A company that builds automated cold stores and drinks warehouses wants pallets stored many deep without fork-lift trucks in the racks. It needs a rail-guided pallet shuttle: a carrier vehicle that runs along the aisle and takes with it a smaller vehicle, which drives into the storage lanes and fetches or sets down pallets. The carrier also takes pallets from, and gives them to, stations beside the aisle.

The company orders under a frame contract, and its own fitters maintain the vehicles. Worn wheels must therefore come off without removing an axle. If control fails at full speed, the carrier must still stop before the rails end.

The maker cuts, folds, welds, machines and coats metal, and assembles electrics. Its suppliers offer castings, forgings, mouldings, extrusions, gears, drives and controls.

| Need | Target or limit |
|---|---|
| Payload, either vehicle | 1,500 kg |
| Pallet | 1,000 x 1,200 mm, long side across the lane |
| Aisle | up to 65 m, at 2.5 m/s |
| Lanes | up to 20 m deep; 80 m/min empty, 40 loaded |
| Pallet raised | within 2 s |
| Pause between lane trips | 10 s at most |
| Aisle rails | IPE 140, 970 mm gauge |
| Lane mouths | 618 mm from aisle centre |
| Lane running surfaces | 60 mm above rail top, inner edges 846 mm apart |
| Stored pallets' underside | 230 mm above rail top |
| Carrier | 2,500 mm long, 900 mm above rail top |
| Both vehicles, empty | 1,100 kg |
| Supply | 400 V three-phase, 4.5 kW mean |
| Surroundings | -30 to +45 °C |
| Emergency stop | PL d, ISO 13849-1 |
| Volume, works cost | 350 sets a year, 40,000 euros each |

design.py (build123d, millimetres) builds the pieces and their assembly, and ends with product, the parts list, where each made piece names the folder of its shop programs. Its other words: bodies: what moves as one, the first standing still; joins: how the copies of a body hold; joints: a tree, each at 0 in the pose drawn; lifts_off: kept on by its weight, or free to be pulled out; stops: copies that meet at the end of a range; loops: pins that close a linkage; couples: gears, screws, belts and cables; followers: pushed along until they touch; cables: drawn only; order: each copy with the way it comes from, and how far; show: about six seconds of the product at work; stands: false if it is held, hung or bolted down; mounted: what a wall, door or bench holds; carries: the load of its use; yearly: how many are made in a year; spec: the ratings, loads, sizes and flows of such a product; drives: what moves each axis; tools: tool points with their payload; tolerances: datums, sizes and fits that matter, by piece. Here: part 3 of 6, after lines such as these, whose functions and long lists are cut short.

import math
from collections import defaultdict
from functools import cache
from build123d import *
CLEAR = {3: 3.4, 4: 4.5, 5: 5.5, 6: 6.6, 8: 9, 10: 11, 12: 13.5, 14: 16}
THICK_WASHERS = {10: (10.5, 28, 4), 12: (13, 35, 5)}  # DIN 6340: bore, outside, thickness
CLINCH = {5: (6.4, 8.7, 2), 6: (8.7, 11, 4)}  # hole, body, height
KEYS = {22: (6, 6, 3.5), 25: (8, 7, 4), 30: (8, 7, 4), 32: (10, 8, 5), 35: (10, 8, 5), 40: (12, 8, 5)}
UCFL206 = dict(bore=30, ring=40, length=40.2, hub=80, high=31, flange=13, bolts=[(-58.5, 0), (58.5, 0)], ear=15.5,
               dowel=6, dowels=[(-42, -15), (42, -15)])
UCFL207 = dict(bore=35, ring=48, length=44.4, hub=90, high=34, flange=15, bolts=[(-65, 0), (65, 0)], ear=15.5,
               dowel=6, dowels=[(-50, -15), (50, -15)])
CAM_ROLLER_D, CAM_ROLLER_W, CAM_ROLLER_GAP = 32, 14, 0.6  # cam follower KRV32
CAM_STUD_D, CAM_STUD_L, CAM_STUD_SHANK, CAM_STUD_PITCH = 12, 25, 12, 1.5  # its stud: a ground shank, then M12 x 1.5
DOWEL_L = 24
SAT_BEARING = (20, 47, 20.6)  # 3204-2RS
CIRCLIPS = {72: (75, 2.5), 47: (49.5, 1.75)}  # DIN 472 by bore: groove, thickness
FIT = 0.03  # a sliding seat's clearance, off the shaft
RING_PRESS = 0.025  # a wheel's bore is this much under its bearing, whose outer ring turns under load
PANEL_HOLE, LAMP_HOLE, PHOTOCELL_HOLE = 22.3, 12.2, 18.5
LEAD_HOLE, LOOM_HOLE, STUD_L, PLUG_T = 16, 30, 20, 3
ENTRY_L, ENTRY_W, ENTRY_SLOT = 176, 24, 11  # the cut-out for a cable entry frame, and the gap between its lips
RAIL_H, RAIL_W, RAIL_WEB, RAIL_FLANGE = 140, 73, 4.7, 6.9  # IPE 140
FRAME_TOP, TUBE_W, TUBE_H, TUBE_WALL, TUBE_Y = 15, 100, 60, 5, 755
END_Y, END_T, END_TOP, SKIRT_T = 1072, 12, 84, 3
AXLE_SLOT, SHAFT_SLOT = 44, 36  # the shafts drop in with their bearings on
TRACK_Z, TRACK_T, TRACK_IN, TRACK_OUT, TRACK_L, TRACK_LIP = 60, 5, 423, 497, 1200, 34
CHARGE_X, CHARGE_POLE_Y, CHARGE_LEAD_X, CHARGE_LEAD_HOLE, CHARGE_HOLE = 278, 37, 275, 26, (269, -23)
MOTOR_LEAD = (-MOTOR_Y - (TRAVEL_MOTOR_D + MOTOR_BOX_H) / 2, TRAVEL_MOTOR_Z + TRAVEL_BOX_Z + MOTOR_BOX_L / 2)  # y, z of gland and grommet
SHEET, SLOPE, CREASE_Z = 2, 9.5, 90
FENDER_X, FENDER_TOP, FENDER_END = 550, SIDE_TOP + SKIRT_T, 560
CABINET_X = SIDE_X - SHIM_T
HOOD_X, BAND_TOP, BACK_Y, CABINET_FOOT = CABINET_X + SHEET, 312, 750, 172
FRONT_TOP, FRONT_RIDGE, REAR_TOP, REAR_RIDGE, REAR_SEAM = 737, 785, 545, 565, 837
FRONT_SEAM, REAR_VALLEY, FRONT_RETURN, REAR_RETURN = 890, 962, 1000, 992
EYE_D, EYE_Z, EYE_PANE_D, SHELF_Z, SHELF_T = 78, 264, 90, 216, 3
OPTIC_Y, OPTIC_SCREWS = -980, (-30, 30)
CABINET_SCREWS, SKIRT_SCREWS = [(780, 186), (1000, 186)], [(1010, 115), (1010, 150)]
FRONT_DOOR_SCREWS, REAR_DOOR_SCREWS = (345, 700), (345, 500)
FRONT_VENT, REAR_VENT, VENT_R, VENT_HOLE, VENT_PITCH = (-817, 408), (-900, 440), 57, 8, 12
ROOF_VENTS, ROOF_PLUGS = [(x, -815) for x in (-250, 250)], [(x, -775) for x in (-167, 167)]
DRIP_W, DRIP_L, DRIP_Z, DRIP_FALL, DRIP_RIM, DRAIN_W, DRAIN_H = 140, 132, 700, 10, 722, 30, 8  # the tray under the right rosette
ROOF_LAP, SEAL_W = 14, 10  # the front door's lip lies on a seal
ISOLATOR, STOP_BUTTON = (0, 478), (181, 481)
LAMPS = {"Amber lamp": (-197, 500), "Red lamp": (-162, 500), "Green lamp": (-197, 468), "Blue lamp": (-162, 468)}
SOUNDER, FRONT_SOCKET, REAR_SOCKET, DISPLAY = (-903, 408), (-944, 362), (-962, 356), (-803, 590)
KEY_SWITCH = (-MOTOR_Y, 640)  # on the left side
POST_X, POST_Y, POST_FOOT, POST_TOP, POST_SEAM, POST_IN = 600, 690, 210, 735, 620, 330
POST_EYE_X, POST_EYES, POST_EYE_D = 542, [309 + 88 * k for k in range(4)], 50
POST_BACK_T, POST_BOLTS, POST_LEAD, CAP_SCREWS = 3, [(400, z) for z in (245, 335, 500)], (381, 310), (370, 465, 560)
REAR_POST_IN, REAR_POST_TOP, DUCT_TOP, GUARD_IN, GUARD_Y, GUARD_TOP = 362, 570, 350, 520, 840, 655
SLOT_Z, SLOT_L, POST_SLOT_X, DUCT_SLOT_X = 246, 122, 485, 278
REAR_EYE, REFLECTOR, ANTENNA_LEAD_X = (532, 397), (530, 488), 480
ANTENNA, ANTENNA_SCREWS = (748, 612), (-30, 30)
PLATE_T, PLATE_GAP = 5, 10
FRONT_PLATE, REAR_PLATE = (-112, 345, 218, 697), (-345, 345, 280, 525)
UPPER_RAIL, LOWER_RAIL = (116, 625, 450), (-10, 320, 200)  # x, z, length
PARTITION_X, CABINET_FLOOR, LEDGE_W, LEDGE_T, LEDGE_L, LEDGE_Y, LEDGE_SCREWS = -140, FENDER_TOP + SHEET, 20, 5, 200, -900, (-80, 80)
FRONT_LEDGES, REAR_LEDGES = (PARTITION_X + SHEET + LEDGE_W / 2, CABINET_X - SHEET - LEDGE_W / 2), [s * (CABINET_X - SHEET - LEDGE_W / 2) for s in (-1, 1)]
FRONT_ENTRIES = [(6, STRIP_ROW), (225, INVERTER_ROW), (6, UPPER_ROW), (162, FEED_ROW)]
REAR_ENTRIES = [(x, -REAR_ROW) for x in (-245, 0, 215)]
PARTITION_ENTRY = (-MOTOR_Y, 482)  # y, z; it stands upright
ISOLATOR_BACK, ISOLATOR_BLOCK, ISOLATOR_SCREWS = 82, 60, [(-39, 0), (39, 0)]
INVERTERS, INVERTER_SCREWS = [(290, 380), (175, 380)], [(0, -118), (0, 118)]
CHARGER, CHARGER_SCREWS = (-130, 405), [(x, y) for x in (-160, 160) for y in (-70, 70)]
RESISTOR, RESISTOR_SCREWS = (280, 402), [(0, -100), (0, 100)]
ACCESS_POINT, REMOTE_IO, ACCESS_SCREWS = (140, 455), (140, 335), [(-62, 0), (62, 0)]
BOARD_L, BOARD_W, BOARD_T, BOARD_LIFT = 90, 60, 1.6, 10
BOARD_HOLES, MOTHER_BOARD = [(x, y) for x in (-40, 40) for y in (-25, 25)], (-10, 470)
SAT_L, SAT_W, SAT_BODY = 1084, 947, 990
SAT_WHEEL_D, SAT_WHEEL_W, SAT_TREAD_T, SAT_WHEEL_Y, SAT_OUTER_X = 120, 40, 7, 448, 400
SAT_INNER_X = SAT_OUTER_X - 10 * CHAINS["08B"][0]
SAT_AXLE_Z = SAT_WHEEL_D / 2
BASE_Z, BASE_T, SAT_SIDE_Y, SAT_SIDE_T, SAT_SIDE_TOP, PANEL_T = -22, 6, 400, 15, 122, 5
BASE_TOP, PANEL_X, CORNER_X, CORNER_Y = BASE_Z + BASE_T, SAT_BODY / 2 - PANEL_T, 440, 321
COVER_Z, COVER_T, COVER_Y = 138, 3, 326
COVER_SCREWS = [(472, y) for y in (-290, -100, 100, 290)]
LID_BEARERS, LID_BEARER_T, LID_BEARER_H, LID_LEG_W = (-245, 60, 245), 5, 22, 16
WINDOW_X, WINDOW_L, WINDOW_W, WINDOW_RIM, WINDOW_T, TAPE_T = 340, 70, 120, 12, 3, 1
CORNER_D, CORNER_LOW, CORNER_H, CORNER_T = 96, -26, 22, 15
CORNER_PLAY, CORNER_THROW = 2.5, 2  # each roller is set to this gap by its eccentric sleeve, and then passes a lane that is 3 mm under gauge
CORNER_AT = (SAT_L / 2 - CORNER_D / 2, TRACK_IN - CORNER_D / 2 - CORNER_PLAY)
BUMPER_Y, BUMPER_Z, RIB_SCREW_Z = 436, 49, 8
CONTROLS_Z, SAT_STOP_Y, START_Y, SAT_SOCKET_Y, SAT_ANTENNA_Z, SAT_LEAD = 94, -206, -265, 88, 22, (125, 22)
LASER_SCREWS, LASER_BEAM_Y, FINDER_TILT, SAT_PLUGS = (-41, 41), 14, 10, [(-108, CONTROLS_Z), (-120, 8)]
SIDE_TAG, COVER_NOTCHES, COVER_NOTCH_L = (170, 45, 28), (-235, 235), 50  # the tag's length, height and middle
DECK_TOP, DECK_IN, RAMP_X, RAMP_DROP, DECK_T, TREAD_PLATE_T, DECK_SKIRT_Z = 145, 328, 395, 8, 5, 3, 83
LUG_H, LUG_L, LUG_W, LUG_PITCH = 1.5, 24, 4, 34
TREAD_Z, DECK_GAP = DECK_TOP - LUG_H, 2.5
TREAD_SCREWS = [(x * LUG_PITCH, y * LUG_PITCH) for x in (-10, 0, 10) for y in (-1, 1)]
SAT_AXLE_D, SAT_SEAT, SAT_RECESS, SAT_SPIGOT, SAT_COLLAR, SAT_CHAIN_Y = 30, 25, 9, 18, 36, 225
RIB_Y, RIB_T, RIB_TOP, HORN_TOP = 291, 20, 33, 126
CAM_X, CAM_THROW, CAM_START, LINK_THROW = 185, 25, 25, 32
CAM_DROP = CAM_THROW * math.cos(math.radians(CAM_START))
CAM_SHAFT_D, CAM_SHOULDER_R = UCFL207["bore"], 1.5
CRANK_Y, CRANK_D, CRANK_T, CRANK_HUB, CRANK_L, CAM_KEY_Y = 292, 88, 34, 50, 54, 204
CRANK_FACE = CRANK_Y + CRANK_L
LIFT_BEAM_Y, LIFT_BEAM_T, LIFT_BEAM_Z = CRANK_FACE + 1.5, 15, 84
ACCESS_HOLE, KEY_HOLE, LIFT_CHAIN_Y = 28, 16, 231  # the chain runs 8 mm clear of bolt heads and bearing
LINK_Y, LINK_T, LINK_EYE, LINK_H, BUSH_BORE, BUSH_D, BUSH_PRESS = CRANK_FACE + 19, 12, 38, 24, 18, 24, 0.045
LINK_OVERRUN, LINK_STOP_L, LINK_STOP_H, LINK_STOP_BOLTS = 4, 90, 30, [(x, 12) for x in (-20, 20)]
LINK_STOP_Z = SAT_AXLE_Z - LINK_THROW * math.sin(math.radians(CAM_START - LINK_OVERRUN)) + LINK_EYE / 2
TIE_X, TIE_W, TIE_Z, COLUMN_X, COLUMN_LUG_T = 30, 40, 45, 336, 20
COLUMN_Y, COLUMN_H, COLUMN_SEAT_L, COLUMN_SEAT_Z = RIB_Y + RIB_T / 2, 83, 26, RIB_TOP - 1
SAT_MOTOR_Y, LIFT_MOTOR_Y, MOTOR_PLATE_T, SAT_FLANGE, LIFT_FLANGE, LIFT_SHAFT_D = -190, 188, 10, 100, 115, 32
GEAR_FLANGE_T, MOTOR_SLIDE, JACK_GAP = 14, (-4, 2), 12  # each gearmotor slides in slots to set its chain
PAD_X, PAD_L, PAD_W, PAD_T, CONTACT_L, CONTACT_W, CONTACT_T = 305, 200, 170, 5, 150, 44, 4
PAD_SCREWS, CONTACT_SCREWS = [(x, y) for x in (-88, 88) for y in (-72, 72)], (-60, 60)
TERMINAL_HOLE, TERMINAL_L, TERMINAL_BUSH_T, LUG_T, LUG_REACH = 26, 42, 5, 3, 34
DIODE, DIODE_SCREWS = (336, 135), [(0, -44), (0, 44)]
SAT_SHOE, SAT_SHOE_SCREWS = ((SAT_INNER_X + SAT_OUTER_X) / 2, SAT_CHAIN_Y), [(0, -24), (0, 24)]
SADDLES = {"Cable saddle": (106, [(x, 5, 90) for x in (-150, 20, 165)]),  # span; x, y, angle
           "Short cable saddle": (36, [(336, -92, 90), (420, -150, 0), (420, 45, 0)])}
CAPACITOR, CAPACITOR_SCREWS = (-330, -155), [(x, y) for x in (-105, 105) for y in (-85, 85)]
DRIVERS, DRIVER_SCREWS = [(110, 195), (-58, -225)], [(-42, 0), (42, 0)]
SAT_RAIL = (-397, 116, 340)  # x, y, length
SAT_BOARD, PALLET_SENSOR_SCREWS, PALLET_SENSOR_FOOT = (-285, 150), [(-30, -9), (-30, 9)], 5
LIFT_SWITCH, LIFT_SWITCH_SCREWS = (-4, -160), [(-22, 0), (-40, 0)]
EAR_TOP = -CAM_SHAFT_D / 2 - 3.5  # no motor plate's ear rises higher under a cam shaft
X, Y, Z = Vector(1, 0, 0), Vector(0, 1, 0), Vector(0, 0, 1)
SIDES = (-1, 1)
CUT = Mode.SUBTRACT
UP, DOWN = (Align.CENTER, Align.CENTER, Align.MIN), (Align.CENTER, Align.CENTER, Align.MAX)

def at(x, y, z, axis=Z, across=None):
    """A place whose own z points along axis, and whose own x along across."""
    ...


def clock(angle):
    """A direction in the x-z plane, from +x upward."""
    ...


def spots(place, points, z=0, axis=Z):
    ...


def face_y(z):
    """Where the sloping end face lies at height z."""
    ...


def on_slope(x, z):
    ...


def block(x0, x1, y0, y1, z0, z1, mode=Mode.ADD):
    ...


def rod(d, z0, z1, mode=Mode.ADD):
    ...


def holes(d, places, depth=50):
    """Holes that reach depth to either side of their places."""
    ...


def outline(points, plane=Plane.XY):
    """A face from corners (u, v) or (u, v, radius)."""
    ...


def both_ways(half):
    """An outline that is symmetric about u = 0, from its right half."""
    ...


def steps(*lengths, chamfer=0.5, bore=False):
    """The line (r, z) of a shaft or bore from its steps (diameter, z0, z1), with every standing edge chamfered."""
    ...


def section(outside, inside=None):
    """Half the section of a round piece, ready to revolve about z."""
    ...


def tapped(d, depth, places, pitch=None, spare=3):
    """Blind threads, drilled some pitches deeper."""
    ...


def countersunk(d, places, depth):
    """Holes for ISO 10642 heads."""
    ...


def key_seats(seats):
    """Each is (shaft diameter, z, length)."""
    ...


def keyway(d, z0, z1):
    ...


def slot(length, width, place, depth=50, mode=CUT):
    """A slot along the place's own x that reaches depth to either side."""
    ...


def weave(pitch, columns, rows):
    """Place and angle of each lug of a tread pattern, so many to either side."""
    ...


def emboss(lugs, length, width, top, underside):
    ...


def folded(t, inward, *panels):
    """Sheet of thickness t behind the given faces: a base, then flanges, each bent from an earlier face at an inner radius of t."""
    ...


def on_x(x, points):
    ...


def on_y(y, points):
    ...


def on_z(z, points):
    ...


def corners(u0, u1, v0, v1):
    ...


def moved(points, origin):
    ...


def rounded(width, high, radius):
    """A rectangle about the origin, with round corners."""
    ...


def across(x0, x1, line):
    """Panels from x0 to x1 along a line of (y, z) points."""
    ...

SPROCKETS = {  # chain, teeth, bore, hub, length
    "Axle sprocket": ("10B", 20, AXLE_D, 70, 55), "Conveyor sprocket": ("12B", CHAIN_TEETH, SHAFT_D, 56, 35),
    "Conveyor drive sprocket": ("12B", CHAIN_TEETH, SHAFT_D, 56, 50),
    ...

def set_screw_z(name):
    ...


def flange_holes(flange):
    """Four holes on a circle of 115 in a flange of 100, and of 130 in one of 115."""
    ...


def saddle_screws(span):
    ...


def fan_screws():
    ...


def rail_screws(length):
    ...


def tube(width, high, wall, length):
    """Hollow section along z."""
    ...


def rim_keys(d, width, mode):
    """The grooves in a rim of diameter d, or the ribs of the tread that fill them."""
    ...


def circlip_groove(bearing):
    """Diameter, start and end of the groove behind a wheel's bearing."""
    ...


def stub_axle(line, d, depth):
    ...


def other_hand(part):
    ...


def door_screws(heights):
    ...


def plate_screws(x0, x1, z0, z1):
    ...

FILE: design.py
def vent_field():
    reach = int(VENT_R / VENT_PITCH) + 2
    grid = [((i + j % 2 / 2) * VENT_PITCH, round(j * VENT_PITCH * math.sqrt(3) / 2, 1)) for i in range(-reach, reach) for j in range(-reach, reach)]
    return [p for p in grid if math.hypot(*p) < VENT_R - VENT_HOLE / 2 + 2]


def cabinet(top, roof_y, vent, fan_side, plate, door):
    """Back wall, two sides and a roof, with the holes that both cabinets have."""
    sides = [on_x(s * CABINET_X, [(-BACK_Y, CABINET_FOOT), (-BACK_Y, top - SHEET), (face_y(top) + 6, top - SHEET), (face_y(FENDER_TOP) + 6, FENDER_TOP),
                               (face_y(FENDER_TOP) + 6, CABINET_FOOT)]) for s in SIDES]
    folded(SHEET, -Y, on_y(-BACK_Y, corners(-CABINET_X, CABINET_X, FENDER_TOP, top)), *sides, on_z(top, corners(3 - CABINET_X, CABINET_X - 3, roof_y, -BACK_Y)))
    holes(CLINCH[6][0], [at(s * CABINET_X, -y, z, X) for s in SIDES for y, z in CABINET_SCREWS], 5)
    holes(CLINCH[5][0], door_screws(door), 6)
    holes(VENT_HOLE, [at(s * CABINET_X, vent[0] + u, vent[1] + v, X) for s in SIDES for u, v in vent_field()], 5)
    holes(CLEAR[4], [at(fan_side * CABINET_X, vent[0] + u, vent[1] + v, X) for u, v in fan_screws()], 5)
    holes(CLEAR[6], [at(s * x, -BACK_Y, z, Y) for s in SIDES for x, z in POST_BOLTS], 5)
    holes(LOOM_HOLE, [at(s * POST_LEAD[0], -BACK_Y, POST_LEAD[1], Y) for s in SIDES], 5)
    holes(CLEAR[5], [at(x, -BACK_Y, z, Y) for x, z in plate_screws(*plate)], 5)


@cache
def make_front_cabinet():
    with BuildPart() as part:
        cabinet(FRONT_TOP, -FRONT_SEAM - ROOF_LAP, FRONT_VENT, 1, FRONT_PLATE, FRONT_DOOR_SCREWS)
        holes(PANEL_HOLE, [at(CABINET_X, y, z, X) for y, z in (SOUNDER, FRONT_SOCKET)], 5)
        holes(PANEL_HOLE, [at(-CABINET_X, *KEY_SWITCH, X)], 5)
        block(CABINET_X - 5, CABINET_X + 5, DISPLAY[0] - 36, DISPLAY[0] + 36, DISPLAY[1] - 50, DISPLAY[1] + 50, CUT)
        holes(PANEL_HOLE, [(x, y, FRONT_TOP) for x, y in ROOF_PLUGS], 5)
        with Locations(*[(x, y, FRONT_TOP) for x, y in ROOF_VENTS]):
            with PolarLocations(41, 20):
                slot(26, 7, Pos(), 5)
        slot(DRAIN_W, DRAIN_H, at(ROOF_VENTS[1][0], -BACK_Y, DRIP_Z + SHEET + DRAIN_H / 2 - 1, Y), 5)
    return part.part


@cache
def make_drip_tray():
    """It catches what falls through the rosette over the electrics, and drains through the back wall; the air leaves over its rim.

    Its corners and its open end are welded tight
    """
    half, back = DRIP_W / 2, -BACK_Y - SHEET
    floor = [(back - 0.2, DRIP_Z), (back - DRIP_L, DRIP_Z + DRIP_FALL)]
    corner = (floor[1][0] + SHEET, floor[1][1] - SHEET * DRIP_FALL / (DRIP_L - 0.2))
    with BuildPart() as tray:
        folded(SHEET, Z, *across(-half, half, floor), on_y(floor[1][0], corners(SHEET - half, half - SHEET, floor[1][1], DRIP_RIM)),
               *[on_x(s * half, [floor[0], corner, (corner[0], DRIP_RIM), (floor[0][0], DRIP_RIM)]) for s in SIDES])
    return tray.part


@cache
def make_door_seal():
    """As it lies squeezed between the roof and the door's sloping lip."""
    rise = (FRONT_RIDGE - FRONT_TOP - 2 * SHEET) / (-FRONT_SEAM - face_y(FRONT_RIDGE))
    lip, back = 2 * SHEET - SHEET * math.hypot(1, rise), -FRONT_SEAM - SHEET
    with BuildPart() as seal:
        extrude(outline([(back, FRONT_TOP), *((y, FRONT_TOP + lip + rise * (-FRONT_SEAM - y)) for y in (back, back - SEAL_W)), (back - SEAL_W, FRONT_TOP)],
                        Plane.YZ), CABINET_X - 3, both=True)
    return seal.part


@cache
def make_rear_cabinet():
    with BuildPart() as part:
        cabinet(REAR_TOP, 1 - REAR_SEAM, REAR_VENT, -1, REAR_PLATE, REAR_DOOR_SCREWS)
        holes(PANEL_HOLE, [at(-CABINET_X, *REAR_SOCKET, X)], 5)
        holes(LEAD_HOLE, [at(s * DUCT_SLOT_X, -BACK_Y, SLOT_Z, Y) for s in SIDES], 5)
    return part.part


def entry_cutouts(places):
    with Locations(*places):
        add(Solid.extrude(rounded(ENTRY_L, ENTRY_W, 3), Z * SHEET), mode=CUT)


@cache
def make_partition():
    """Flat in x (along the aisle) and y (up)"""
    back, top, clip = -BACK_Y - SHEET, FRONT_TOP - SHEET, 3 * SHEET
    with BuildPart() as wall:
        extrude(outline([(back, CABINET_FLOOR), (back, top - clip), (back - clip, top), (face_y(top) + 2 * SHEET, top),
                         (face_y(CABINET_FLOOR) + 2 * SHEET, CABINET_FLOOR)]), SHEET)
        entry_cutouts([Pos(*PARTITION_ENTRY) * Rot(0, 0, 90)])
        holes(LEAD_HOLE, [MOTOR_LEAD])
    return wall.part


@cache
def make_floor_ledge():
    with BuildPart() as ledge:
        Box(LEDGE_W, LEDGE_L, LEDGE_T, align=UP)
        holes(5, [(0, y) for y in LEDGE_SCREWS])
    return ledge.part


def floor_screws(ledges):
    return [(x, LEDGE_Y + y) for x in ledges for y in LEDGE_SCREWS]


def cabinet_floor(left, ledges, entries):
    extrude(outline([(u, v, 4) for u, v in corners(left, CABINET_X - SHEET - 1, face_y(FENDER_TOP) + 2 * SHEET, -BACK_Y - SHEET - 1)]), SHEET)
    holes(CLEAR[5], floor_screws(ledges))
    holes(14, [(s * (CABINET_X - SHEET - 1), -y) for s in SIDES for y, _ in CABINET_SCREWS])  # to pass the clinch nuts
    entry_cutouts(entries)


@cache
def make_front_floor():
    with BuildPart() as floor:
        cabinet_floor(PARTITION_X, FRONT_LEDGES, FRONT_ENTRIES)
    return floor.part


@cache
def make_rear_floor():
    with BuildPart() as floor:
        cabinet_floor(SHEET + 1 - CABINET_X, REAR_LEDGES, REAR_ENTRIES)
    return floor.part


@cache
def make_isolator_bracket():
    """It reaches from the partition to behind the isolator's handle"""
    root = PARTITION_X + SHEET - ISOLATOR[0]
    with BuildPart() as bracket:
        extrude(outline([(root, -45), (55, -20, 6), (55, 20, 6), (root, 45)]), -PLATE_T)
        holes(5, ISOLATOR_SCREWS)
    return bracket.part


def door(ridge, roof, seam_y, screws):
    """A sloping face with side returns; roof is the line of its top, from the ridge back."""
    low, line = (face_y(BAND_TOP + 1), BAND_TOP + 1), [(face_y(ridge), ridge), *roof]
    folded(SHEET, Y, *across(-HOOD_X, HOOD_X, [low, line[0]]), *[on_x(s * HOOD_X, [low, *line[:2], (seam_y, low[1])]) for s in SIDES],
           *across(1 - CABINET_X, CABINET_X - 1, line))
    holes(CLEAR[5], door_screws(screws), 4)


@cache
def make_front_door():
    with BuildPart() as part:
        door(FRONT_RIDGE, [(-FRONT_SEAM, FRONT_TOP + 2 * SHEET)], -FRONT_RETURN, FRONT_DOOR_SCREWS)
        holes(PANEL_HOLE, [on_slope(*ISOLATOR), on_slope(*STOP_BUTTON)], 5)
        holes(LAMP_HOLE, [on_slope(*place) for place in LAMPS.values()], 5)
    return part.part


@cache
def make_rear_door():
    with BuildPart() as part:
        door(REAR_RIDGE, [(-REAR_VALLEY, REAR_TOP), (-REAR_SEAM, REAR_TOP)], -REAR_RETURN, REAR_DOOR_SCREWS)
    return part.part


def band():
    line = [(face_y(z), z) for z in (FENDER_TOP + 1, BAND_TOP)]
    folded(SHEET, Y, *across(-HOOD_X, HOOD_X, line),
           *[on_x(s * HOOD_X, [*line, (-BACK_Y - 5, line[1][1]), (-BACK_Y - 5, line[0][1])]) for s in SIDES])


@cache
def make_front_band():
    with BuildPart() as part:
        band()
        holes(EYE_D, [on_slope(0, EYE_Z)], 5)
    return part.part


@cache
def make_rear_band():
    with BuildPart() as part:
        band()
    return part.part


@cache
def make_eye_window():
    """It is taped behind the band, whose slope turns its reflection away from the optical unit."""
    with BuildPart() as window:
        rod(EYE_PANE_D, -WINDOW_T, 0)
    return window.part


@cache
def make_optic_shelf():
    with BuildPart() as shelf:
        extrude(outline([(-60, face_y(SHELF_Z) + SHEET + 0.05 - OPTIC_Y), (60, face_y(SHELF_Z) + SHEET + 0.05 - OPTIC_Y), (60, 36, 8), (-60, 36, 8)]),
                -SHELF_T)
        holes(CLEAR[5], [(x, 0) for x in OPTIC_SCREWS])
    return shelf.part


def post(inner, top, shelf_y):
    """A channel with its face to the bay and a shelf on top."""
    folded(SHEET, -Y, on_y(-POST_Y, corners(inner, POST_X, POST_FOOT, top)),
           *[on_x(x, corners(POST_BACK_T - BACK_Y, -POST_Y, POST_FOOT, top - SHEET)) for x in (inner, POST_X)],
           on_z(top, corners(inner + 3, POST_X - 3, shelf_y, -POST_Y)))

@cache
def make_right_post():
    with BuildPart() as part:
        post(POST_IN, POST_TOP - SHEET, 6 - BACK_Y)
        holes(PHOTOCELL_HOLE, [at(POST_EYE_X, -POST_Y, z, Y) for z in POST_EYES], 5)
        holes(CLINCH[5][0], [(x, -(POST_Y + BACK_Y) / 2, POST_TOP) for x in CAP_SCREWS], 6)
    return part.part


@cache
def make_left_post():
    return other_hand(make_right_post())


def post_cover(inner, top):
    extrude(outline(corners(inner, POST_X, POST_FOOT, top)), POST_BACK_T)
    holes(CLINCH[6][0], POST_BOLTS)
    holes(LOOM_HOLE, [POST_LEAD])


@cache
def make_post_cover():
    with BuildPart() as cover:
        post_cover(POST_IN, POST_SEAM)
        holes(POST_EYE_D, [(POST_EYE_X, z) for z in POST_EYES])
    return cover.part


@cache
def make_post_cap():
    half, middle = (POST_X - POST_IN) / 2, (POST_X + POST_IN) / 2
    with BuildPart() as cap:
        folded(SHEET, Y, *across(-half, half, [(-BACK_Y, POST_SEAM + 1), (-BACK_Y, POST_TOP), (-POST_Y - 3, POST_TOP)]))
        holes(CLEAR[5], [(x - middle, -(POST_Y + BACK_Y) / 2, POST_TOP) for x in CAP_SCREWS], 5)
    return cap.part


@cache
def make_left_rear_post():
    with BuildPart() as part:
        post(REAR_POST_IN, REAR_POST_TOP, POST_BACK_T - BACK_Y)
        slot(SLOT_L, PHOTOCELL_HOLE, at(POST_SLOT_X, -POST_Y, SLOT_Z, Y), 5)
        holes(55, [at(REAR_EYE[0], -POST_Y, REAR_EYE[1], Y)], 5)
        holes(LEAD_HOLE, [(ANTENNA_LEAD_X, -(POST_Y + BACK_Y) / 2, REAR_POST_TOP)], 5)
    return part.part


@cache
def make_right_rear_post():
    return other_hand(make_left_rear_post())


@cache
def make_rear_post_cover():
    with BuildPart() as cover:
        post_cover(REAR_POST_IN, REAR_POST_TOP)
        holes(40, [(POST_SLOT_X, SLOT_Z)])
    return cover.part


@cache
def make_sensor_duct():
    half = REAR_POST_IN
    with BuildPart() as duct:
        folded(SHEET, -Y, *across(-half, half, [(-POST_Y, POST_FOOT), (-POST_Y, DUCT_TOP), (1 - BACK_Y, DUCT_TOP)]))
        for s in SIDES:
            slot(SLOT_L, PHOTOCELL_HOLE, at(s * DUCT_SLOT_X, -POST_Y, SLOT_Z, Y), 5)
    return duct.part


@cache
def make_left_guard():
    side = [(-BACK_Y, POST_FOOT), (-BACK_Y, REAR_POST_TOP), (-POST_Y, REAR_POST_TOP), (-POST_Y, GUARD_TOP), (-GUARD_Y, GUARD_TOP),
            (-BACK_Y - 12, POST_FOOT)]
    with BuildPart() as guard:
        folded(SHEET, -X, on_x(POST_X, side), on_z(GUARD_TOP, corners(GUARD_IN, POST_X, -GUARD_Y + 2, -POST_Y - 3)),
               on_y(-POST_Y, corners(GUARD_IN, POST_X, REAR_POST_TOP + 3, GUARD_TOP - SHEET)))
        holes(CLEAR[5], [at(POST_X, u - ANTENNA[0], ANTENNA[1], X) for u in ANTENNA_SCREWS], 5)
    return guard.part


@cache
def make_right_guard():
    return other_hand(make_left_guard())


FRONT_PLATE_SCREWS = [p for origin in INVERTERS for p in moved(INVERTER_SCREWS, origin)] + [p for x, z, length in (UPPER_RAIL, LOWER_RAIL)
                                                                                            for p in moved(rail_screws(length), (x, z))]
REAR_PLATE_SCREWS = moved(CHARGER_SCREWS, CHARGER) + moved(RESISTOR_SCREWS, RESISTOR) + moved(ACCESS_SCREWS,
                                                                                              ACCESS_POINT) + moved(ACCESS_SCREWS, REMOTE_IO)


def backplate(size, screws):
    extrude(outline([(u, v, 6) for u, v in corners(*size)]), PLATE_T)
    holes(CLEAR[5], plate_screws(*size))
    holes(5, screws)


@cache
def make_front_backplate():
    with BuildPart() as plate:
        backplate(FRONT_PLATE, FRONT_PLATE_SCREWS)
        holes(3, moved(BOARD_HOLES, MOTHER_BOARD))
    return plate.part


@cache
def make_rear_backplate():
    with BuildPart() as plate:
        backplate(REAR_PLATE, REAR_PLATE_SCREWS)
    return plate.part


@cache
def make_brake_board():
    with BuildPart() as board:
        extrude(outline(corners(-BOARD_L / 2, BOARD_L / 2, -BOARD_W / 2, BOARD_W / 2)), BOARD_T)
        holes(3.2, BOARD_HOLES)
    return board.part


# ---------------------------------------------------------------- satellite: welded frame
AXLE_TILTS = {SAT_INNER_X: 135, SAT_OUTER_X: 45}  # how each oval bearing unit stands
CAM_TILTS = {-CAM_X: 45, CAM_X: 135}
LINK_PIN = Vector(-LINK_THROW, 0).rotate(Axis.Z, CAM_START)
SAT_RAIL_SCREWS = [(SAT_RAIL[0], SAT_RAIL[1] + u) for u, _ in rail_screws(SAT_RAIL[2])]
BASE_SCREWS = (moved(CAPACITOR_SCREWS, CAPACITOR) + [p for origin in DRIVERS
                                                     for p in moved(DRIVER_SCREWS, origin)] + moved(LIFT_SWITCH_SCREWS, LIFT_SWITCH)
               + [p for s in SIDES for p in moved(PALLET_SENSOR_SCREWS, (s * WINDOW_X, 0))] + moved(DIODE_SCREWS, DIODE)
               + moved(SAT_SHOE_SCREWS, SAT_SHOE)
               + [(x + p.X, y + p.Y) for span, places in SADDLES.values() for x, y, angle in places for u, _ in saddle_screws(span)
                  for p in [Vector(u, 0).rotate(Axis.Z, angle)]])
SAT_BOARD_HOLES = moved([(v, u) for u, v in BOARD_HOLES], SAT_BOARD)
TERMINALS = [(PAD_X + x, s * CHARGE_POLE_Y) for s in SIDES for x in CONTACT_SCREWS]


def oval_holes(size, kind, tilts):
    """Where the "bolts" or the "dowels" of oval units pass their plate; the dowels lie on the lower side."""
    return [(x + p.X, SAT_AXLE_Z + p.Y) for x, tilt in tilts.items() for u, v in size[kind]
            for p in [Vector(u, v if tilt < 90 else -v).rotate(Axis.Z, tilt)]]


@cache
def make_base_plate():
    half = [(CORNER_X, -SAT_SIDE_Y), (CORNER_X, -CORNER_Y, 10), (PANEL_X, -CORNER_Y), (PANEL_X, CORNER_Y), (CORNER_X, CORNER_Y, 10),
            (CORNER_X, SAT_SIDE_Y)]
    with BuildPart() as plate:
        extrude(outline(both_ways(half)), BASE_T)
        holes(5, BASE_SCREWS + SAT_RAIL_SCREWS + moved(PAD_SCREWS, (PAD_X, 0)))
        holes(3, SAT_BOARD_HOLES)
        holes(TERMINAL_HOLE, TERMINALS)
    return plate.part


@cache
def make_satellite_side():
    with BuildPart() as plate:
        extrude(outline(both_ways([(CORNER_X, BASE_Z), (CORNER_X, 0), (PANEL_X, 0), (PANEL_X, SAT_SIDE_TOP)])), SAT_SIDE_T)
        for x in AXLE_TILTS:
            slot(200, SHAFT_SLOT, Pos(x, SAT_AXLE_Z + 100 - SHAFT_SLOT / 2) * Rot(0, 0, 90))
            holes(SAT_SPIGOT, [(-x, SAT_AXLE_Z)])
        holes(CLEAR[14], oval_holes(UCFL206, "bolts", AXLE_TILTS))
        holes(UCFL206["dowel"], oval_holes(UCFL206, "dowels", AXLE_TILTS))
        # through these slots drill and reamer reach the ribs' dowel holes, and a key the cam bearings' screws
        for bolt, dowel in zip(*(map(Vector, oval_holes(UCFL207, kind, CAM_TILTS)) for kind in ("bolts", "dowels"))):
            slot((dowel - bolt).length + KEY_HOLE, KEY_HOLE, at(*(bolt + dowel) / 2, Z, dowel - bolt))
        holes(CLEAR[10], moved(LINK_STOP_BOLTS, (-CAM_X, LINK_STOP_Z)))
        holes(ACCESS_HOLE, [(x + LINK_PIN.X, SAT_AXLE_Z + LINK_PIN.Y) for x in CAM_TILTS])  # the link bolts go in through these
    return plate.part


@cache
def make_rib(seated=True):
    """The guide columns' seats are milled level when the frame is welded."""
    horn = [(CAM_X - 27, RIB_TOP, 10), (CAM_X - 27, HORN_TOP, 8), (CAM_X - 66, HORN_TOP, 8), (CAM_X - 104, RIB_TOP, 10)]
    with BuildPart() as rib:
        extrude(outline(both_ways([(PANEL_X, BASE_TOP), (PANEL_X, RIB_TOP), *horn])), RIB_T)
        holes(CLEAR[14], oval_holes(UCFL207, "bolts", CAM_TILTS))
        holes(UCFL207["dowel"], oval_holes(UCFL207, "dowels", CAM_TILTS))
        if seated:
            for s in SIDES:
                block(s * COLUMN_X - COLUMN_SEAT_L / 2, s * COLUMN_X + COLUMN_SEAT_L / 2, COLUMN_SEAT_Z, RIB_TOP, 0, RIB_T, CUT)
            tapped(10, 20, [at(s * COLUMN_X, COLUMN_SEAT_Z, RIB_T / 2, Y) for s in SIDES])
        tapped(10, 20, [at(s * PANEL_X, RIB_SCREW_Z, RIB_T / 2, X * s) for s in SIDES])  # they take M10 eye bolts, to tow or lift by
    return rib.part


def jack_height(flange):
    return 14 - flange / 2


@cache
def make_motor_plate(flange):
    """The chain pulls toward +x, where an ear carries the jack screw's lug."""
    half, foot, ear = flange / 2, BASE_TOP - SAT_AXLE_Z, min(jack_height(flange) + 19, EAR_TOP)
    shift, reach = sum(MOTOR_SLIDE) / 2, MOTOR_SLIDE[1] - MOTOR_SLIDE[0]
    with BuildPart() as plate:
        extrude(outline([(-half - 6, foot), (half + 24, foot), (half + 24, ear, 4), (half + 4, ear, 4), (half + 4, half + 4, 6), (-half - 6, half + 4, 6)]),
                MOTOR_PLATE_T)
        slot(200, SHAFT_SLOT + reach, Pos(shift, 100 - (SHAFT_SLOT + reach) / 2) * Rot(0, 0, 90))
        for u, v in flange_holes(flange):
            slot(CLEAR[8] + reach, CLEAR[8], Pos(u + shift, v))
    return plate.part


@cache
def make_link_stop():
    """Its back is the face at z = 0."""
    with BuildPart() as stop:
        block(-LINK_STOP_L / 2, LINK_STOP_L / 2, 0, LINK_STOP_H, 0, SAT_SIDE_Y - LINK_Y)
        tapped(10, 18, [at(x, y, 0, -Z) for x, y in LINK_STOP_BOLTS])
    return stop.part


@cache
def make_corner_block():
    inner = SAT_SIDE_Y - CORNER_AT[1]
    with BuildPart() as plate:
        extrude(outline([(-44, -inner), (20, -inner, 18), (20, inner, 18), (-44, inner)]), CORNER_T)
        holes(10, [(-CORNER_THROW, 0)])
    return plate.part


def end_panel():
    """The frame's cross member, drawn at the +x end."""
    x, side = SAT_BODY / 2, SAT_W / 2
    skirt_y, skirt_z, strip_z = side - SKIRT_T - DECK_GAP, DECK_SKIRT_Z - DECK_GAP, TREAD_Z - RAMP_DROP - TREAD_PLATE_T - DECK_T - DECK_GAP
    half = [(CORNER_Y, BASE_Z), (CORNER_Y, CORNER_T + 2), (side, CORNER_T + 2), (side, skirt_z), (skirt_y, skirt_z), (skirt_y, strip_z),
            (COVER_Y, strip_z), (COVER_Y, COVER_Z)]
    folded(PANEL_T, -X, on_x(x, both_ways(half)), on_z(COVER_Z, corners(x - 40, x, -COVER_Y, COVER_Y)))
    holes(5, [(u, v, COVER_Z) for u, v in COVER_SCREWS], 8)
    holes(CLEAR[10], [at(x, s * COLUMN_Y, RIB_SCREW_Z, X) for s in SIDES], 8)
    holes(CLEAR[8], [at(x, s * BUMPER_Y, BUMPER_Z, X) for s in SIDES], 8)
    block(x - 8, x + 8, -30.5, 30.5, CONTROLS_Z - 17.5, CONTROLS_Z + 17.5, CUT)
    holes(5, [at(x, y, CONTROLS_Z, X) for y in LASER_SCREWS], 8)
    holes(PANEL_HOLE, [at(x, y, CONTROLS_Z, X) for y in (SAT_STOP_Y, SAT_SOCKET_Y)], 8)


@cache
def make_control_panel():
    with BuildPart() as panel:
        end_panel()
        holes(PANEL_HOLE, [at(PANEL_X, y, z, X) for y, z in ((START_Y, CONTROLS_Z), *SAT_PLUGS)], 8)
        holes(CLEAR[5], [at(PANEL_X, y, SAT_ANTENNA_Z, X) for y in ANTENNA_SCREWS], 8)
        holes(LEAD_HOLE, [at(PANEL_X, *SAT_LEAD, X)], 8)
    return panel.part


@cache
def make_plain_panel():
    """Either end may face the aisle, so this one has a stop button and a rescue socket too"""
    with BuildPart() as panel:
        end_panel()
    return panel.part


@cache
def make_satellite_cover():
    with BuildPart() as cover:
        extrude(outline([(u, v, 3) for u, v in corners(3 - SAT_BODY / 2, SAT_BODY / 2 - 3, -COVER_Y, COVER_Y)]), COVER_T)
        holes(CLEAR[5], [(s * x, y) for s in SIDES for x, y in COVER_SCREWS])
        for s in SIDES:
            extrude(outline([(s * WINDOW_X + u, v, 3) for u, v in corners(-WINDOW_L / 2, WINDOW_L / 2, -WINDOW_W / 2, WINDOW_W / 2)]),
                    COVER_T, mode=CUT)
            for y in COVER_NOTCHES:
                slot(COVER_NOTCH_L, 14, Pos(s * (SAT_BODY / 2 - 3), y) * Rot(0, 0, 90))
    return cover.part


@cache
def make_lid_bearer():
    """Flat in x (across the satellite) and y (up)"""
    inner, outer, under = COLUMN_Y - LID_LEG_W / 2, COLUMN_Y + LID_LEG_W / 2, COVER_Z - LID_BEARER_H
    with BuildPart() as bearer:
        extrude(outline(both_ways([(inner, under, 10), (inner, RIB_TOP), (outer, RIB_TOP), (outer, COVER_Z)])), LID_BEARER_T)
    return bearer.part


@cache
def make_window():
    with BuildPart() as window:
        extrude(rounded(WINDOW_L + 2 * WINDOW_RIM, WINDOW_W + 2 * WINDOW_RIM, 5), -WINDOW_T)
    return window.part


@cache
def make_window_tape():
    with BuildPart() as tape:
        extrude(rounded(WINDOW_L + 2 * WINDOW_RIM, WINDOW_W + 2 * WINDOW_RIM, 5), -TAPE_T)
        extrude(rounded(WINDOW_L + 2, WINDOW_W + 2, 3), -TAPE_T, mode=CUT)
    return tape.part


@cache
def make_contact_pad():
    with BuildPart() as pad:
        extrude(rounded(PAD_L, PAD_W, 6), PAD_T)
        countersunk(5, [(x, y, PAD_T) for x, y in PAD_SCREWS], PAD_T)
        holes(CLEAR[8], [(x - PAD_X, y) for x, y in TERMINALS])
    return pad.part


@cache
def make_contact_plate():
    """Two brass studs are screwed in flush and soldered."""
    with BuildPart() as plate:
        extrude(rounded(CONTACT_L, CONTACT_W, 10), CONTACT_T)
        holes(8, [(x, 0) for x in CONTACT_SCREWS])
    return plate.part


# ---------------------------------------------------------------- satellite: wheels and axles
SAT_HALF_W, SAT_CORE_D, SAT_SEAT_HALF = SAT_WHEEL_W / 2, SAT_WHEEL_D - 2 * SAT_TREAD_T, SAT_BEARING[2] / 2
SAT_SHOULDER, SAT_AXLE_END = SAT_WHEEL_Y - SAT_HALF_W, SAT_WHEEL_Y + SAT_HALF_W - SAT_RECESS - 1
SAT_AXLE = steps((SAT_SEAT - FIT, -SAT_AXLE_END, -SAT_SHOULDER), (SAT_AXLE_D, -SAT_SHOULDER, SAT_SHOULDER),
                 (SAT_SEAT - FIT, SAT_SHOULDER, SAT_AXLE_END))
SAT_WHEEL_KEY_Y, SAT_SPROCKET_KEY_Y = (SAT_SHOULDER + SAT_AXLE_END) / 2 - 0.5, SAT_CHAIN_Y + 10.5
SAT_KEY_SEATS = [(d, s * z, 25) for s in SIDES for d, z in ((SAT_AXLE_D, SAT_SPROCKET_KEY_Y), (SAT_SEAT, SAT_WHEEL_KEY_Y))]
SAT_CORE = [(SAT_CORE_D / 2, -SAT_HALF_W), (SAT_CORE_D / 2, SAT_HALF_W)]
SAT_DRIVE_BORE = steps((SAT_SEAT, -SAT_HALF_W, SAT_HALF_W - SAT_RECESS), (64, SAT_HALF_W - SAT_RECESS, SAT_HALF_W), chamfer=0.8, bore=True)
SAT_IDLER_BORE = steps((SAT_BEARING[1] - RING_PRESS, -SAT_HALF_W, SAT_SEAT_HALF), (40, SAT_SEAT_HALF, 14), (64, 14, SAT_HALF_W),
                       chamfer=0.8, bore=True)
SAT_STUB_FACE = SAT_SIDE_Y + SAT_SIDE_T - SAT_WHEEL_Y
SAT_STUB = steps((SAT_SPIGOT - FIT, SAT_STUB_FACE - SAT_SIDE_T + 1, SAT_STUB_FACE), (SAT_COLLAR, SAT_STUB_FACE, -SAT_HALF_W),
                 (28, -SAT_HALF_W, -SAT_SEAT_HALF),
                 (SAT_BEARING[0], -SAT_SEAT_HALF, SAT_SEAT_HALF - 0.5))
SAT_THREAD = 21


@cache
def make_satellite_axle():
    with BuildPart() as axle:
        revolve(section(SAT_AXLE), Axis.Z)
        key_seats(SAT_KEY_SEATS)
        tapped(10, SAT_THREAD, [at(0, 0, s * SAT_AXLE_END, Z * s) for s in SIDES])
    return axle.part


@cache
def make_satellite_drive_wheel():
    with BuildPart() as wheel:
        revolve(section(SAT_CORE, SAT_DRIVE_BORE), Axis.Z)
        keyway(SAT_SEAT, -SAT_WHEEL_W, SAT_WHEEL_W)
        rim_keys(SAT_CORE_D, SAT_WHEEL_W, CUT)
    return wheel.part


@cache
def make_satellite_idler_wheel():
    with BuildPart() as wheel:
        revolve(section(SAT_CORE, SAT_IDLER_BORE), Axis.Z)
        rod(*circlip_groove(SAT_BEARING), CUT)
        rim_keys(SAT_CORE_D, SAT_WHEEL_W, CUT)
    return wheel.part


@cache
def make_satellite_stub():
    with BuildPart() as axle:
        stub_axle(SAT_STUB, 10, SAT_THREAD)
    return axle.part


# ---------------------------------------------------------------- satellite: lift
CRANK_BORE, CRANK_PRESS, CRANK_SET_Z = 30, 0.03, -(CRANK_L + CRANK_T) / 2
CAM_SHAFT = [(r, z, CAM_SHOULDER_R) if (2 * r, abs(z)) == (CRANK_BORE + CRANK_PRESS, CRANK_Y) else (r, z)
             for r, z in steps((CRANK_BORE + CRANK_PRESS, 1 - CRANK_FACE, -CRANK_Y), (CAM_SHAFT_D, -CRANK_Y, CRANK_Y),
                               (CRANK_BORE + CRANK_PRESS, CRANK_Y, CRANK_FACE - 1))]
CRANK_KEY_Y = CRANK_FACE - 21  # the key seat ends 17 mm from the shoulder
CAM_KEY_SEATS = [(CAM_SHAFT_D, CAM_KEY_Y, 63), *((CRANK_BORE, s * CRANK_KEY_Y, 32) for s in SIDES)]
CRANK = (steps((CRANK_HUB, -CRANK_L, -CRANK_T), (CRANK_D, -CRANK_T, 0)), steps((CRANK_BORE, -CRANK_L, 0), chamfer=CAM_SHOULDER_R + 0.1, bore=True))
CAM_STUD_THREAD = CAM_STUD_L + 2.5
LINK_SLEEVE_D, LINK_SLEEVE_L, LINK_JOURNAL = 30, LINK_Y - CRANK_FACE + LINK_T + 0.3, BUSH_BORE - 0.08
LINK_SLEEVE = (steps((LINK_SLEEVE_D, 0, LINK_Y - CRANK_FACE), (LINK_JOURNAL, LINK_Y - CRANK_FACE, LINK_SLEEVE_L), chamfer=0.3),
               [(6.25, 0), (6.25, LINK_SLEEVE_L)])
COLUMN = (steps((BUSH_BORE - 0.2, 0, COLUMN_H)), [(5.25, 0), (5.25, COLUMN_H)])
FOOT_Z = SAT_AXLE_Z - CAM_DROP + CAM_ROLLER_D / 2
DECK_Z = TREAD_Z - TREAD_PLATE_T


@cache
def make_cam_shaft():
    with BuildPart() as shaft:
        revolve(section(CAM_SHAFT), Axis.Z)
        key_seats(CAM_KEY_SEATS)
    return shaft.part


@cache
def make_cam_crank():
    """The roller sits opposite the keyway: its stud's shank bears in a reamed hole (170 MPa), with the fine thread behind it and a set screw
    on its side. There is a link thread to either side, so that one crank fits both ends."""
    with BuildPart() as crank:
        revolve(section(*CRANK), Axis.Z)
        keyway(CRANK_BORE, -CRANK_L, 0)
        tapped(CAM_STUD_D, CAM_STUD_THREAD, [(-CAM_THROW, 0)], CAM_STUD_PITCH, 1.5)
        holes(6, [at(-CRANK_D / 2, 0, -CAM_STUD_SHANK / 2, X)], CRANK_D / 2 - CAM_THROW)
        holes(12, [(0, s * LINK_THROW) for s in SIDES], CRANK_T)
        holes(6, [at(0, CRANK_HUB / 2, CRANK_SET_Z, Y)], CRANK_HUB / 2)
    return crank.part


@cache
def make_link_sleeve():
    """Its broad foot holds it upright on the crank when the link meets its stop"""
    with BuildPart() as sleeve:
        revolve(section(*LINK_SLEEVE), Axis.Z)
    return sleeve.part


@cache
def make_link_bar():
    with BuildPart() as bar:
        with BuildSketch():
            Rectangle(2 * CAM_X, LINK_H)
            with GridLocations(2 * CAM_X, 0, 2, 1):
                Circle(LINK_EYE / 2)
                Circle(BUSH_D / 2, mode=CUT)
        extrude(amount=LINK_T)
    return bar.part


@cache
def make_guide_column():
    with BuildPart() as column:
        revolve(section(*COLUMN), Axis.Z)
    return column.part


def deck_line(z, end=SAT_BODY / 2):
    """The deck's outline in x and z: flat, with a ramp at each end."""
    drop = RAMP_DROP * (end - RAMP_X) / (SAT_BODY / 2 - RAMP_X)
    return [(end, z - drop), (RAMP_X, z), (-RAMP_X, z), (-end, z - drop)]


def deck_sheet(t, z):
    half, line = (SAT_W / 2 - DECK_IN) / 2, deck_line(z)
    panels = [[(a[0], -half, a[1]), (b[0], -half, b[1]), (b[0], half, b[1]), (a[0], half, a[1])] for a, b in zip(line, line[1:])]
    folded(t, -Z, panels[1], panels[0], panels[2])


@cache
def make_lift_beam():
    """Each foot stands on a crank's roller, which swings toward +x; the other tabs take the tie and the guide lugs."""
    tabs = sorted([(x - 9, x + 33, FOOT_Z) for x in CAM_TILTS] + [(s * COLUMN_X - 30, s * COLUMN_X + 30, TIE_Z - 6)
                                                                  for s in SIDES] + [(TIE_X - 28, TIE_X + 28, TIE_Z - 6)])
    under = [p for x0, x1, z in tabs for p in ((x0, LIFT_BEAM_Z, 6), (x0, z), (x1, z), (x1, LIFT_BEAM_Z, 6))]
    end = PANEL_X - 50
    with BuildPart() as beam:
        extrude(outline([(-end, LIFT_BEAM_Z), *under, (end, LIFT_BEAM_Z), *deck_line(DECK_Z - DECK_T - 0.02, end)]), LIFT_BEAM_T)
    return beam.part


@cache
def make_deck_tie():
    with BuildPart() as tie:
        tube(TIE_W, TIE_W, TUBE_WALL, 2 * LIFT_BEAM_Y)
    return tie.part


@cache
def make_guide_lug():
    with BuildPart() as lug:
        extrude(outline([(-22, LIFT_BEAM_Y - COLUMN_Y), (-22, -22, 20), (22, -22, 20), (22, LIFT_BEAM_Y - COLUMN_Y)]), COLUMN_LUG_T)
        holes(BUSH_D, [(0, 0)])
    return lug.part


@cache
def make_lifting_strip():
    with BuildPart() as strip:
        deck_sheet(DECK_T, DECK_Z)
        holes(4, [(x, y, DECK_Z) for x, y in TREAD_SCREWS], 8)
    return strip.part


@cache
def make_deck_skirt():
    with BuildPart() as skirt:
        extrude(outline([(-SAT_BODY / 2, DECK_SKIRT_Z), (SAT_BODY / 2, DECK_SKIRT_Z), *deck_line(DECK_Z - DECK_T - 0.02)]), SKIRT_T)
    return skirt.part


def tread_lugs():
    return weave(LUG_PITCH, 11, 2)


@cache
def make_tread_plate():
    with BuildPart() as plate:
        deck_sheet(TREAD_PLATE_T, TREAD_Z)
        emboss(tread_lugs(), LUG_L, LUG_W, TREAD_Z, DECK_Z)
        countersunk(4, [(x, y, TREAD_Z) for x, y in TREAD_SCREWS], TREAD_PLATE_T)
    return plate.part


# ---------------------------------------------------------------- the build: where each copy sits, what it moves with, and how it gets there
PLACES, BODIES, JOINS, JOINTS, COUPLES = defaultdict(list), defaultdict(list), [], [], []
MOTHER, SATELLITE = Pos(0, 0, RAIL_H), Pos(0, 0, RAIL_H + TRACK_Z)
ENDS = NEAR, FAR = Pos(), Rot(0, 0, 180)
ABOVE = Z * 900
LOCKED, DRY = ", thread lock", [f"Button screw {size}" for size in ("M3x6", "M4x20", "M5x12", "M5x16", "M10x20")]  # dry: in plastics or near welds


def plain(vector):
    return [round(c, 4) + 0 for c in vector]


def join(kind, ones, others):
    JOINS.extend([one, other, kind] for one in ones for other in others)


class Bench:
    """A group that is put together in the order of the calls. Places and moves count in its frame."""

    def __init__(self, name, frame, body):
        self.name, self.frame, self.body, self.steps = name, frame, body, []

    def place(self, piece, place, body=None):
        PLACES[piece].append(self.frame * place)
        BODIES[body or self.body].append(copy := f"{piece}-{len(PLACES[piece])}")
        return copy

    def step(self, copies, *moves):
        moves = [(self.frame * Pos(move)).position - self.frame.position for move in moves]
        way = {"path": [plain(m) for m in moves]} if len(moves) > 1 else {"from": plain(moves[0].normalized()),
                                                                          "travel": round(moves[0].length, 1)} if moves else {}
        self.steps.append({"put": copies, **way})
        return copies

    def put(self, piece, places, *moves, body=None):
        return self.step([self.place(piece, place, body) for place in places], *moves)

    def push(self, piece, places, travel, *then, body=None):
        """Each copy comes along its own z."""
        by_way = defaultdict(list)
        copies = [self.place(piece, place, body) for place in places]
        for copy, place in zip(copies, places):
            by_way[tuple(plain(place.z_axis.direction))].append(copy)
        for way, together in by_way.items():
            self.step(together, Vector(way) * travel, *then)
        return copies

    def screw(self, piece, places, *then, body=None):
        return self.push(piece + LOCKED * (piece not in DRY), places, int(piece.split("x")[-1]) + 2, *then, body=body)

    def unit(self, parts, *moves):
        """The parts (piece, place, body) of one bought unit."""
        return self.step([self.place(*part) for part in parts], *moves)

    def mount(self, bench, *moves):
        self.steps.append({"group": bench.name, "steps": bench.steps})
        self.step(["@" + bench.name], *moves)

    def hinge(self, body, place, on=None, **more):
        place = self.frame * place
        JOINTS.append({"name": body, "type": "hinge", "on": on or self.body, "moves": body, "at": plain(place.position),
                       "axis": plain(place.z_axis.direction), **more})

    def chain(self, name, place):
        """Laid round its sprockets and closed with a joining link."""
        self.steps.append({"put": [copy := self.place(name, place)], "in_place": "wound"})
        return copy


def key(bench, shaft, d, z, length):
    bench.put(f"Key {KEYS[d][0]}x{length}", [shaft * Pos(0, 0, z)], shaft.x_axis.direction * 30)


def sprocket(bench, name, place, way):
    (copy,) = bench.put(name, [place], way)
    bench.screw("Set screw M6x10", [place * at(0, SPROCKETS[name][2] / 2 + 10, set_screw_z(name), Y)], place.y_axis.direction * 30)
    return copy


def flange_bearing(bench, name, place, carrier, way):
    """Slides a bearing unit onto the bench's shaft, with its set screw upward, and leaves it loose there. Gives the places of housing and insert."""
    axis = place.z_axis.direction
    insert = at(*place.position, axis, Z.cross(axis))
    bench.unit([(name, place, carrier), (name + " insert", insert)], way)
    return place, insert


def oval_unit(x, y, tilt):
    """The place of an oval unit on the inside of a satellite's plate, with its dowel seats downward."""
    place = at(x, y, SAT_AXLE_Z, Y * -math.copysign(1, y), clock(tilt))
    return place if place.y_axis.direction.Z > 0 else place * Rot(0, 0, 180)


def bolt_bearing(bench, size, place, plate, thick, bolt, behind_crank=False, nut_way=()):
    """A unit's bolts come through the plate from outside, into nuts held against the housing. It is set to the gauge, reamed and dowelled."""
    for seat in spots(place, size["bolts"], size["flange"]):
        bench.push("Nut M14", [seat], size["high"] - size["flange"] + 3, *nut_way)
    for seat in spots(place, size["bolts"], -thick, -Z):
        bench.screw(bolt, [seat], *[X * math.copysign(50, seat.position.X - place.position.X)] * behind_crank)
    join("press", bench.push(f"Dowel {size['dowel']}x{DOWEL_L}", spots(place, size["dowels"], -DOWEL_L / 2), -150), [plate])


def lock_bearings(bench, size, inserts, body):
    """The set screws go in last, when both housings are fast."""
    for insert in inserts:
        bench.screw("Set screw M6x6", [insert * at(0, size["bore"] / 2 + 6, size["length"] - 4.5, Y)], body=body)


def belt(follows, drive, between, chain, **more):
    COUPLES.append({"follows": follows, "drive": drive, "between": between, "belt": chain, **more})


def rolls(follows, drive, tread, rail):
    COUPLES.append({"follows": follows, "drive": drive, "friction": True, "between": [tread, rail]})


def wheel(name, frame, core, tread, place):
    """A core with its tread moulded on."""
    bench = Bench(name, frame, name)
    bench.core, bench.tread = bench.put(core, [place]), bench.put(tread, [place], place.z_axis.direction * 100)
    join("overmould", bench.tread, bench.core)
    return bench


def idler_wheel(carrier, name, place, stub, core, tread, bearing, size, plate_face, d, washer):
    """A stub axle, drawn into its plate by a bolt from inside, and a wheel on one double-row bearing. Gives the tread."""
    out, width, bolt, thick = place.z_axis.direction, size[2], {12: "Hex bolt M12x25", 10: "Hex bolt M10x20"}[d], THICK_WASHERS[d][2]
    carrier.push(stub, [place], 120)
    carrier.push(f"Thick washer M{d}", [place * at(0, 0, plate_face, -Z)], 10)
    carrier.screw(bolt, [place * at(0, 0, plate_face - thick, -Z)])
    bench = wheel(name, carrier.frame, core, tread, place)
    seat = place * Pos(0, 0, -width / 2)
    outer, _ = bench.unit([(bearing + " outer", seat), (bearing + " inner", seat, carrier.body)], out * -80)
    join("press", [outer], bench.core)
    join("snap", bench.put(f"Circlip {size[1]}", [seat * Pos(0, 0, -CIRCLIPS[size[1]][1])], out * -60), bench.core)
    carrier.mount(bench, out * 120)
    carrier.push(washer[0], [place * Pos(0, 0, width / 2)], 60)
    carrier.screw(bolt, [place * Pos(0, 0, width / 2 + washer[1])])
    carrier.hinge(name, place)
    return bench.tread[0]


def roller(bench, name, piece, place, bolt, throw=0):
    """A guide roller on its sleeve, bolted from below."""
    bench.unit([(piece + " sleeve", place), (piece, place, name)], Z * -120)
    bench.screw(bolt, [place * at(0, throw, 0, -Z)])
    bench.hinge(name, place)


def panel_device(bench, piece, place, sheet, *fronts, way=()):
    """A 22 mm device: its front from outside, and its block screwed on behind the sheet."""
    bench.unit([(name, place) for name in (piece, *fronts)], place.z_axis.direction * 60)
    bench.push(piece + " block", [place * at(0, 0, -sheet, -Z)], 20, *way)


def photocells(bench, places, sheet, travel, piece="Photocell"):
    bench.push(piece, places, -travel)
    bench.push(piece + " nut", [place * Pos(0, 0, sheet) for place in places], 16)


def reflectors(bench, places, host, *moves):
    join("glue", bench.push("Reflector", places, *(moves or [30])), host)


def din_rail(bench, piece, place, length, modules):
    rail = bench.push(piece, [place], 150)
    bench.screw("Button screw M5x8", spots(place, rail_screws(length), 1))
    for name, along in sorted(modules.items(), key=lambda module: -module[1]):
        join("snap", bench.put(name, [place * Pos(along, 0)], place.x_axis.direction * -(length / 2 + along + 100)), rail)


def cased_unit(bench, piece, place, screws, foot=4):
    bench.push(piece, [place], 200)
    bench.screw("Button screw M5x10", spots(place, screws, foot))


def brake_board(bench, place):
    bench.push("Standoff M3", spots(place, BOARD_HOLES), 30)
    bench.push("Brake board", [place * Pos(0, 0, BOARD_LIFT)], 200)
    bench.screw("Button screw M3x6", spots(place, BOARD_HOLES, BOARD_LIFT + BOARD_T))
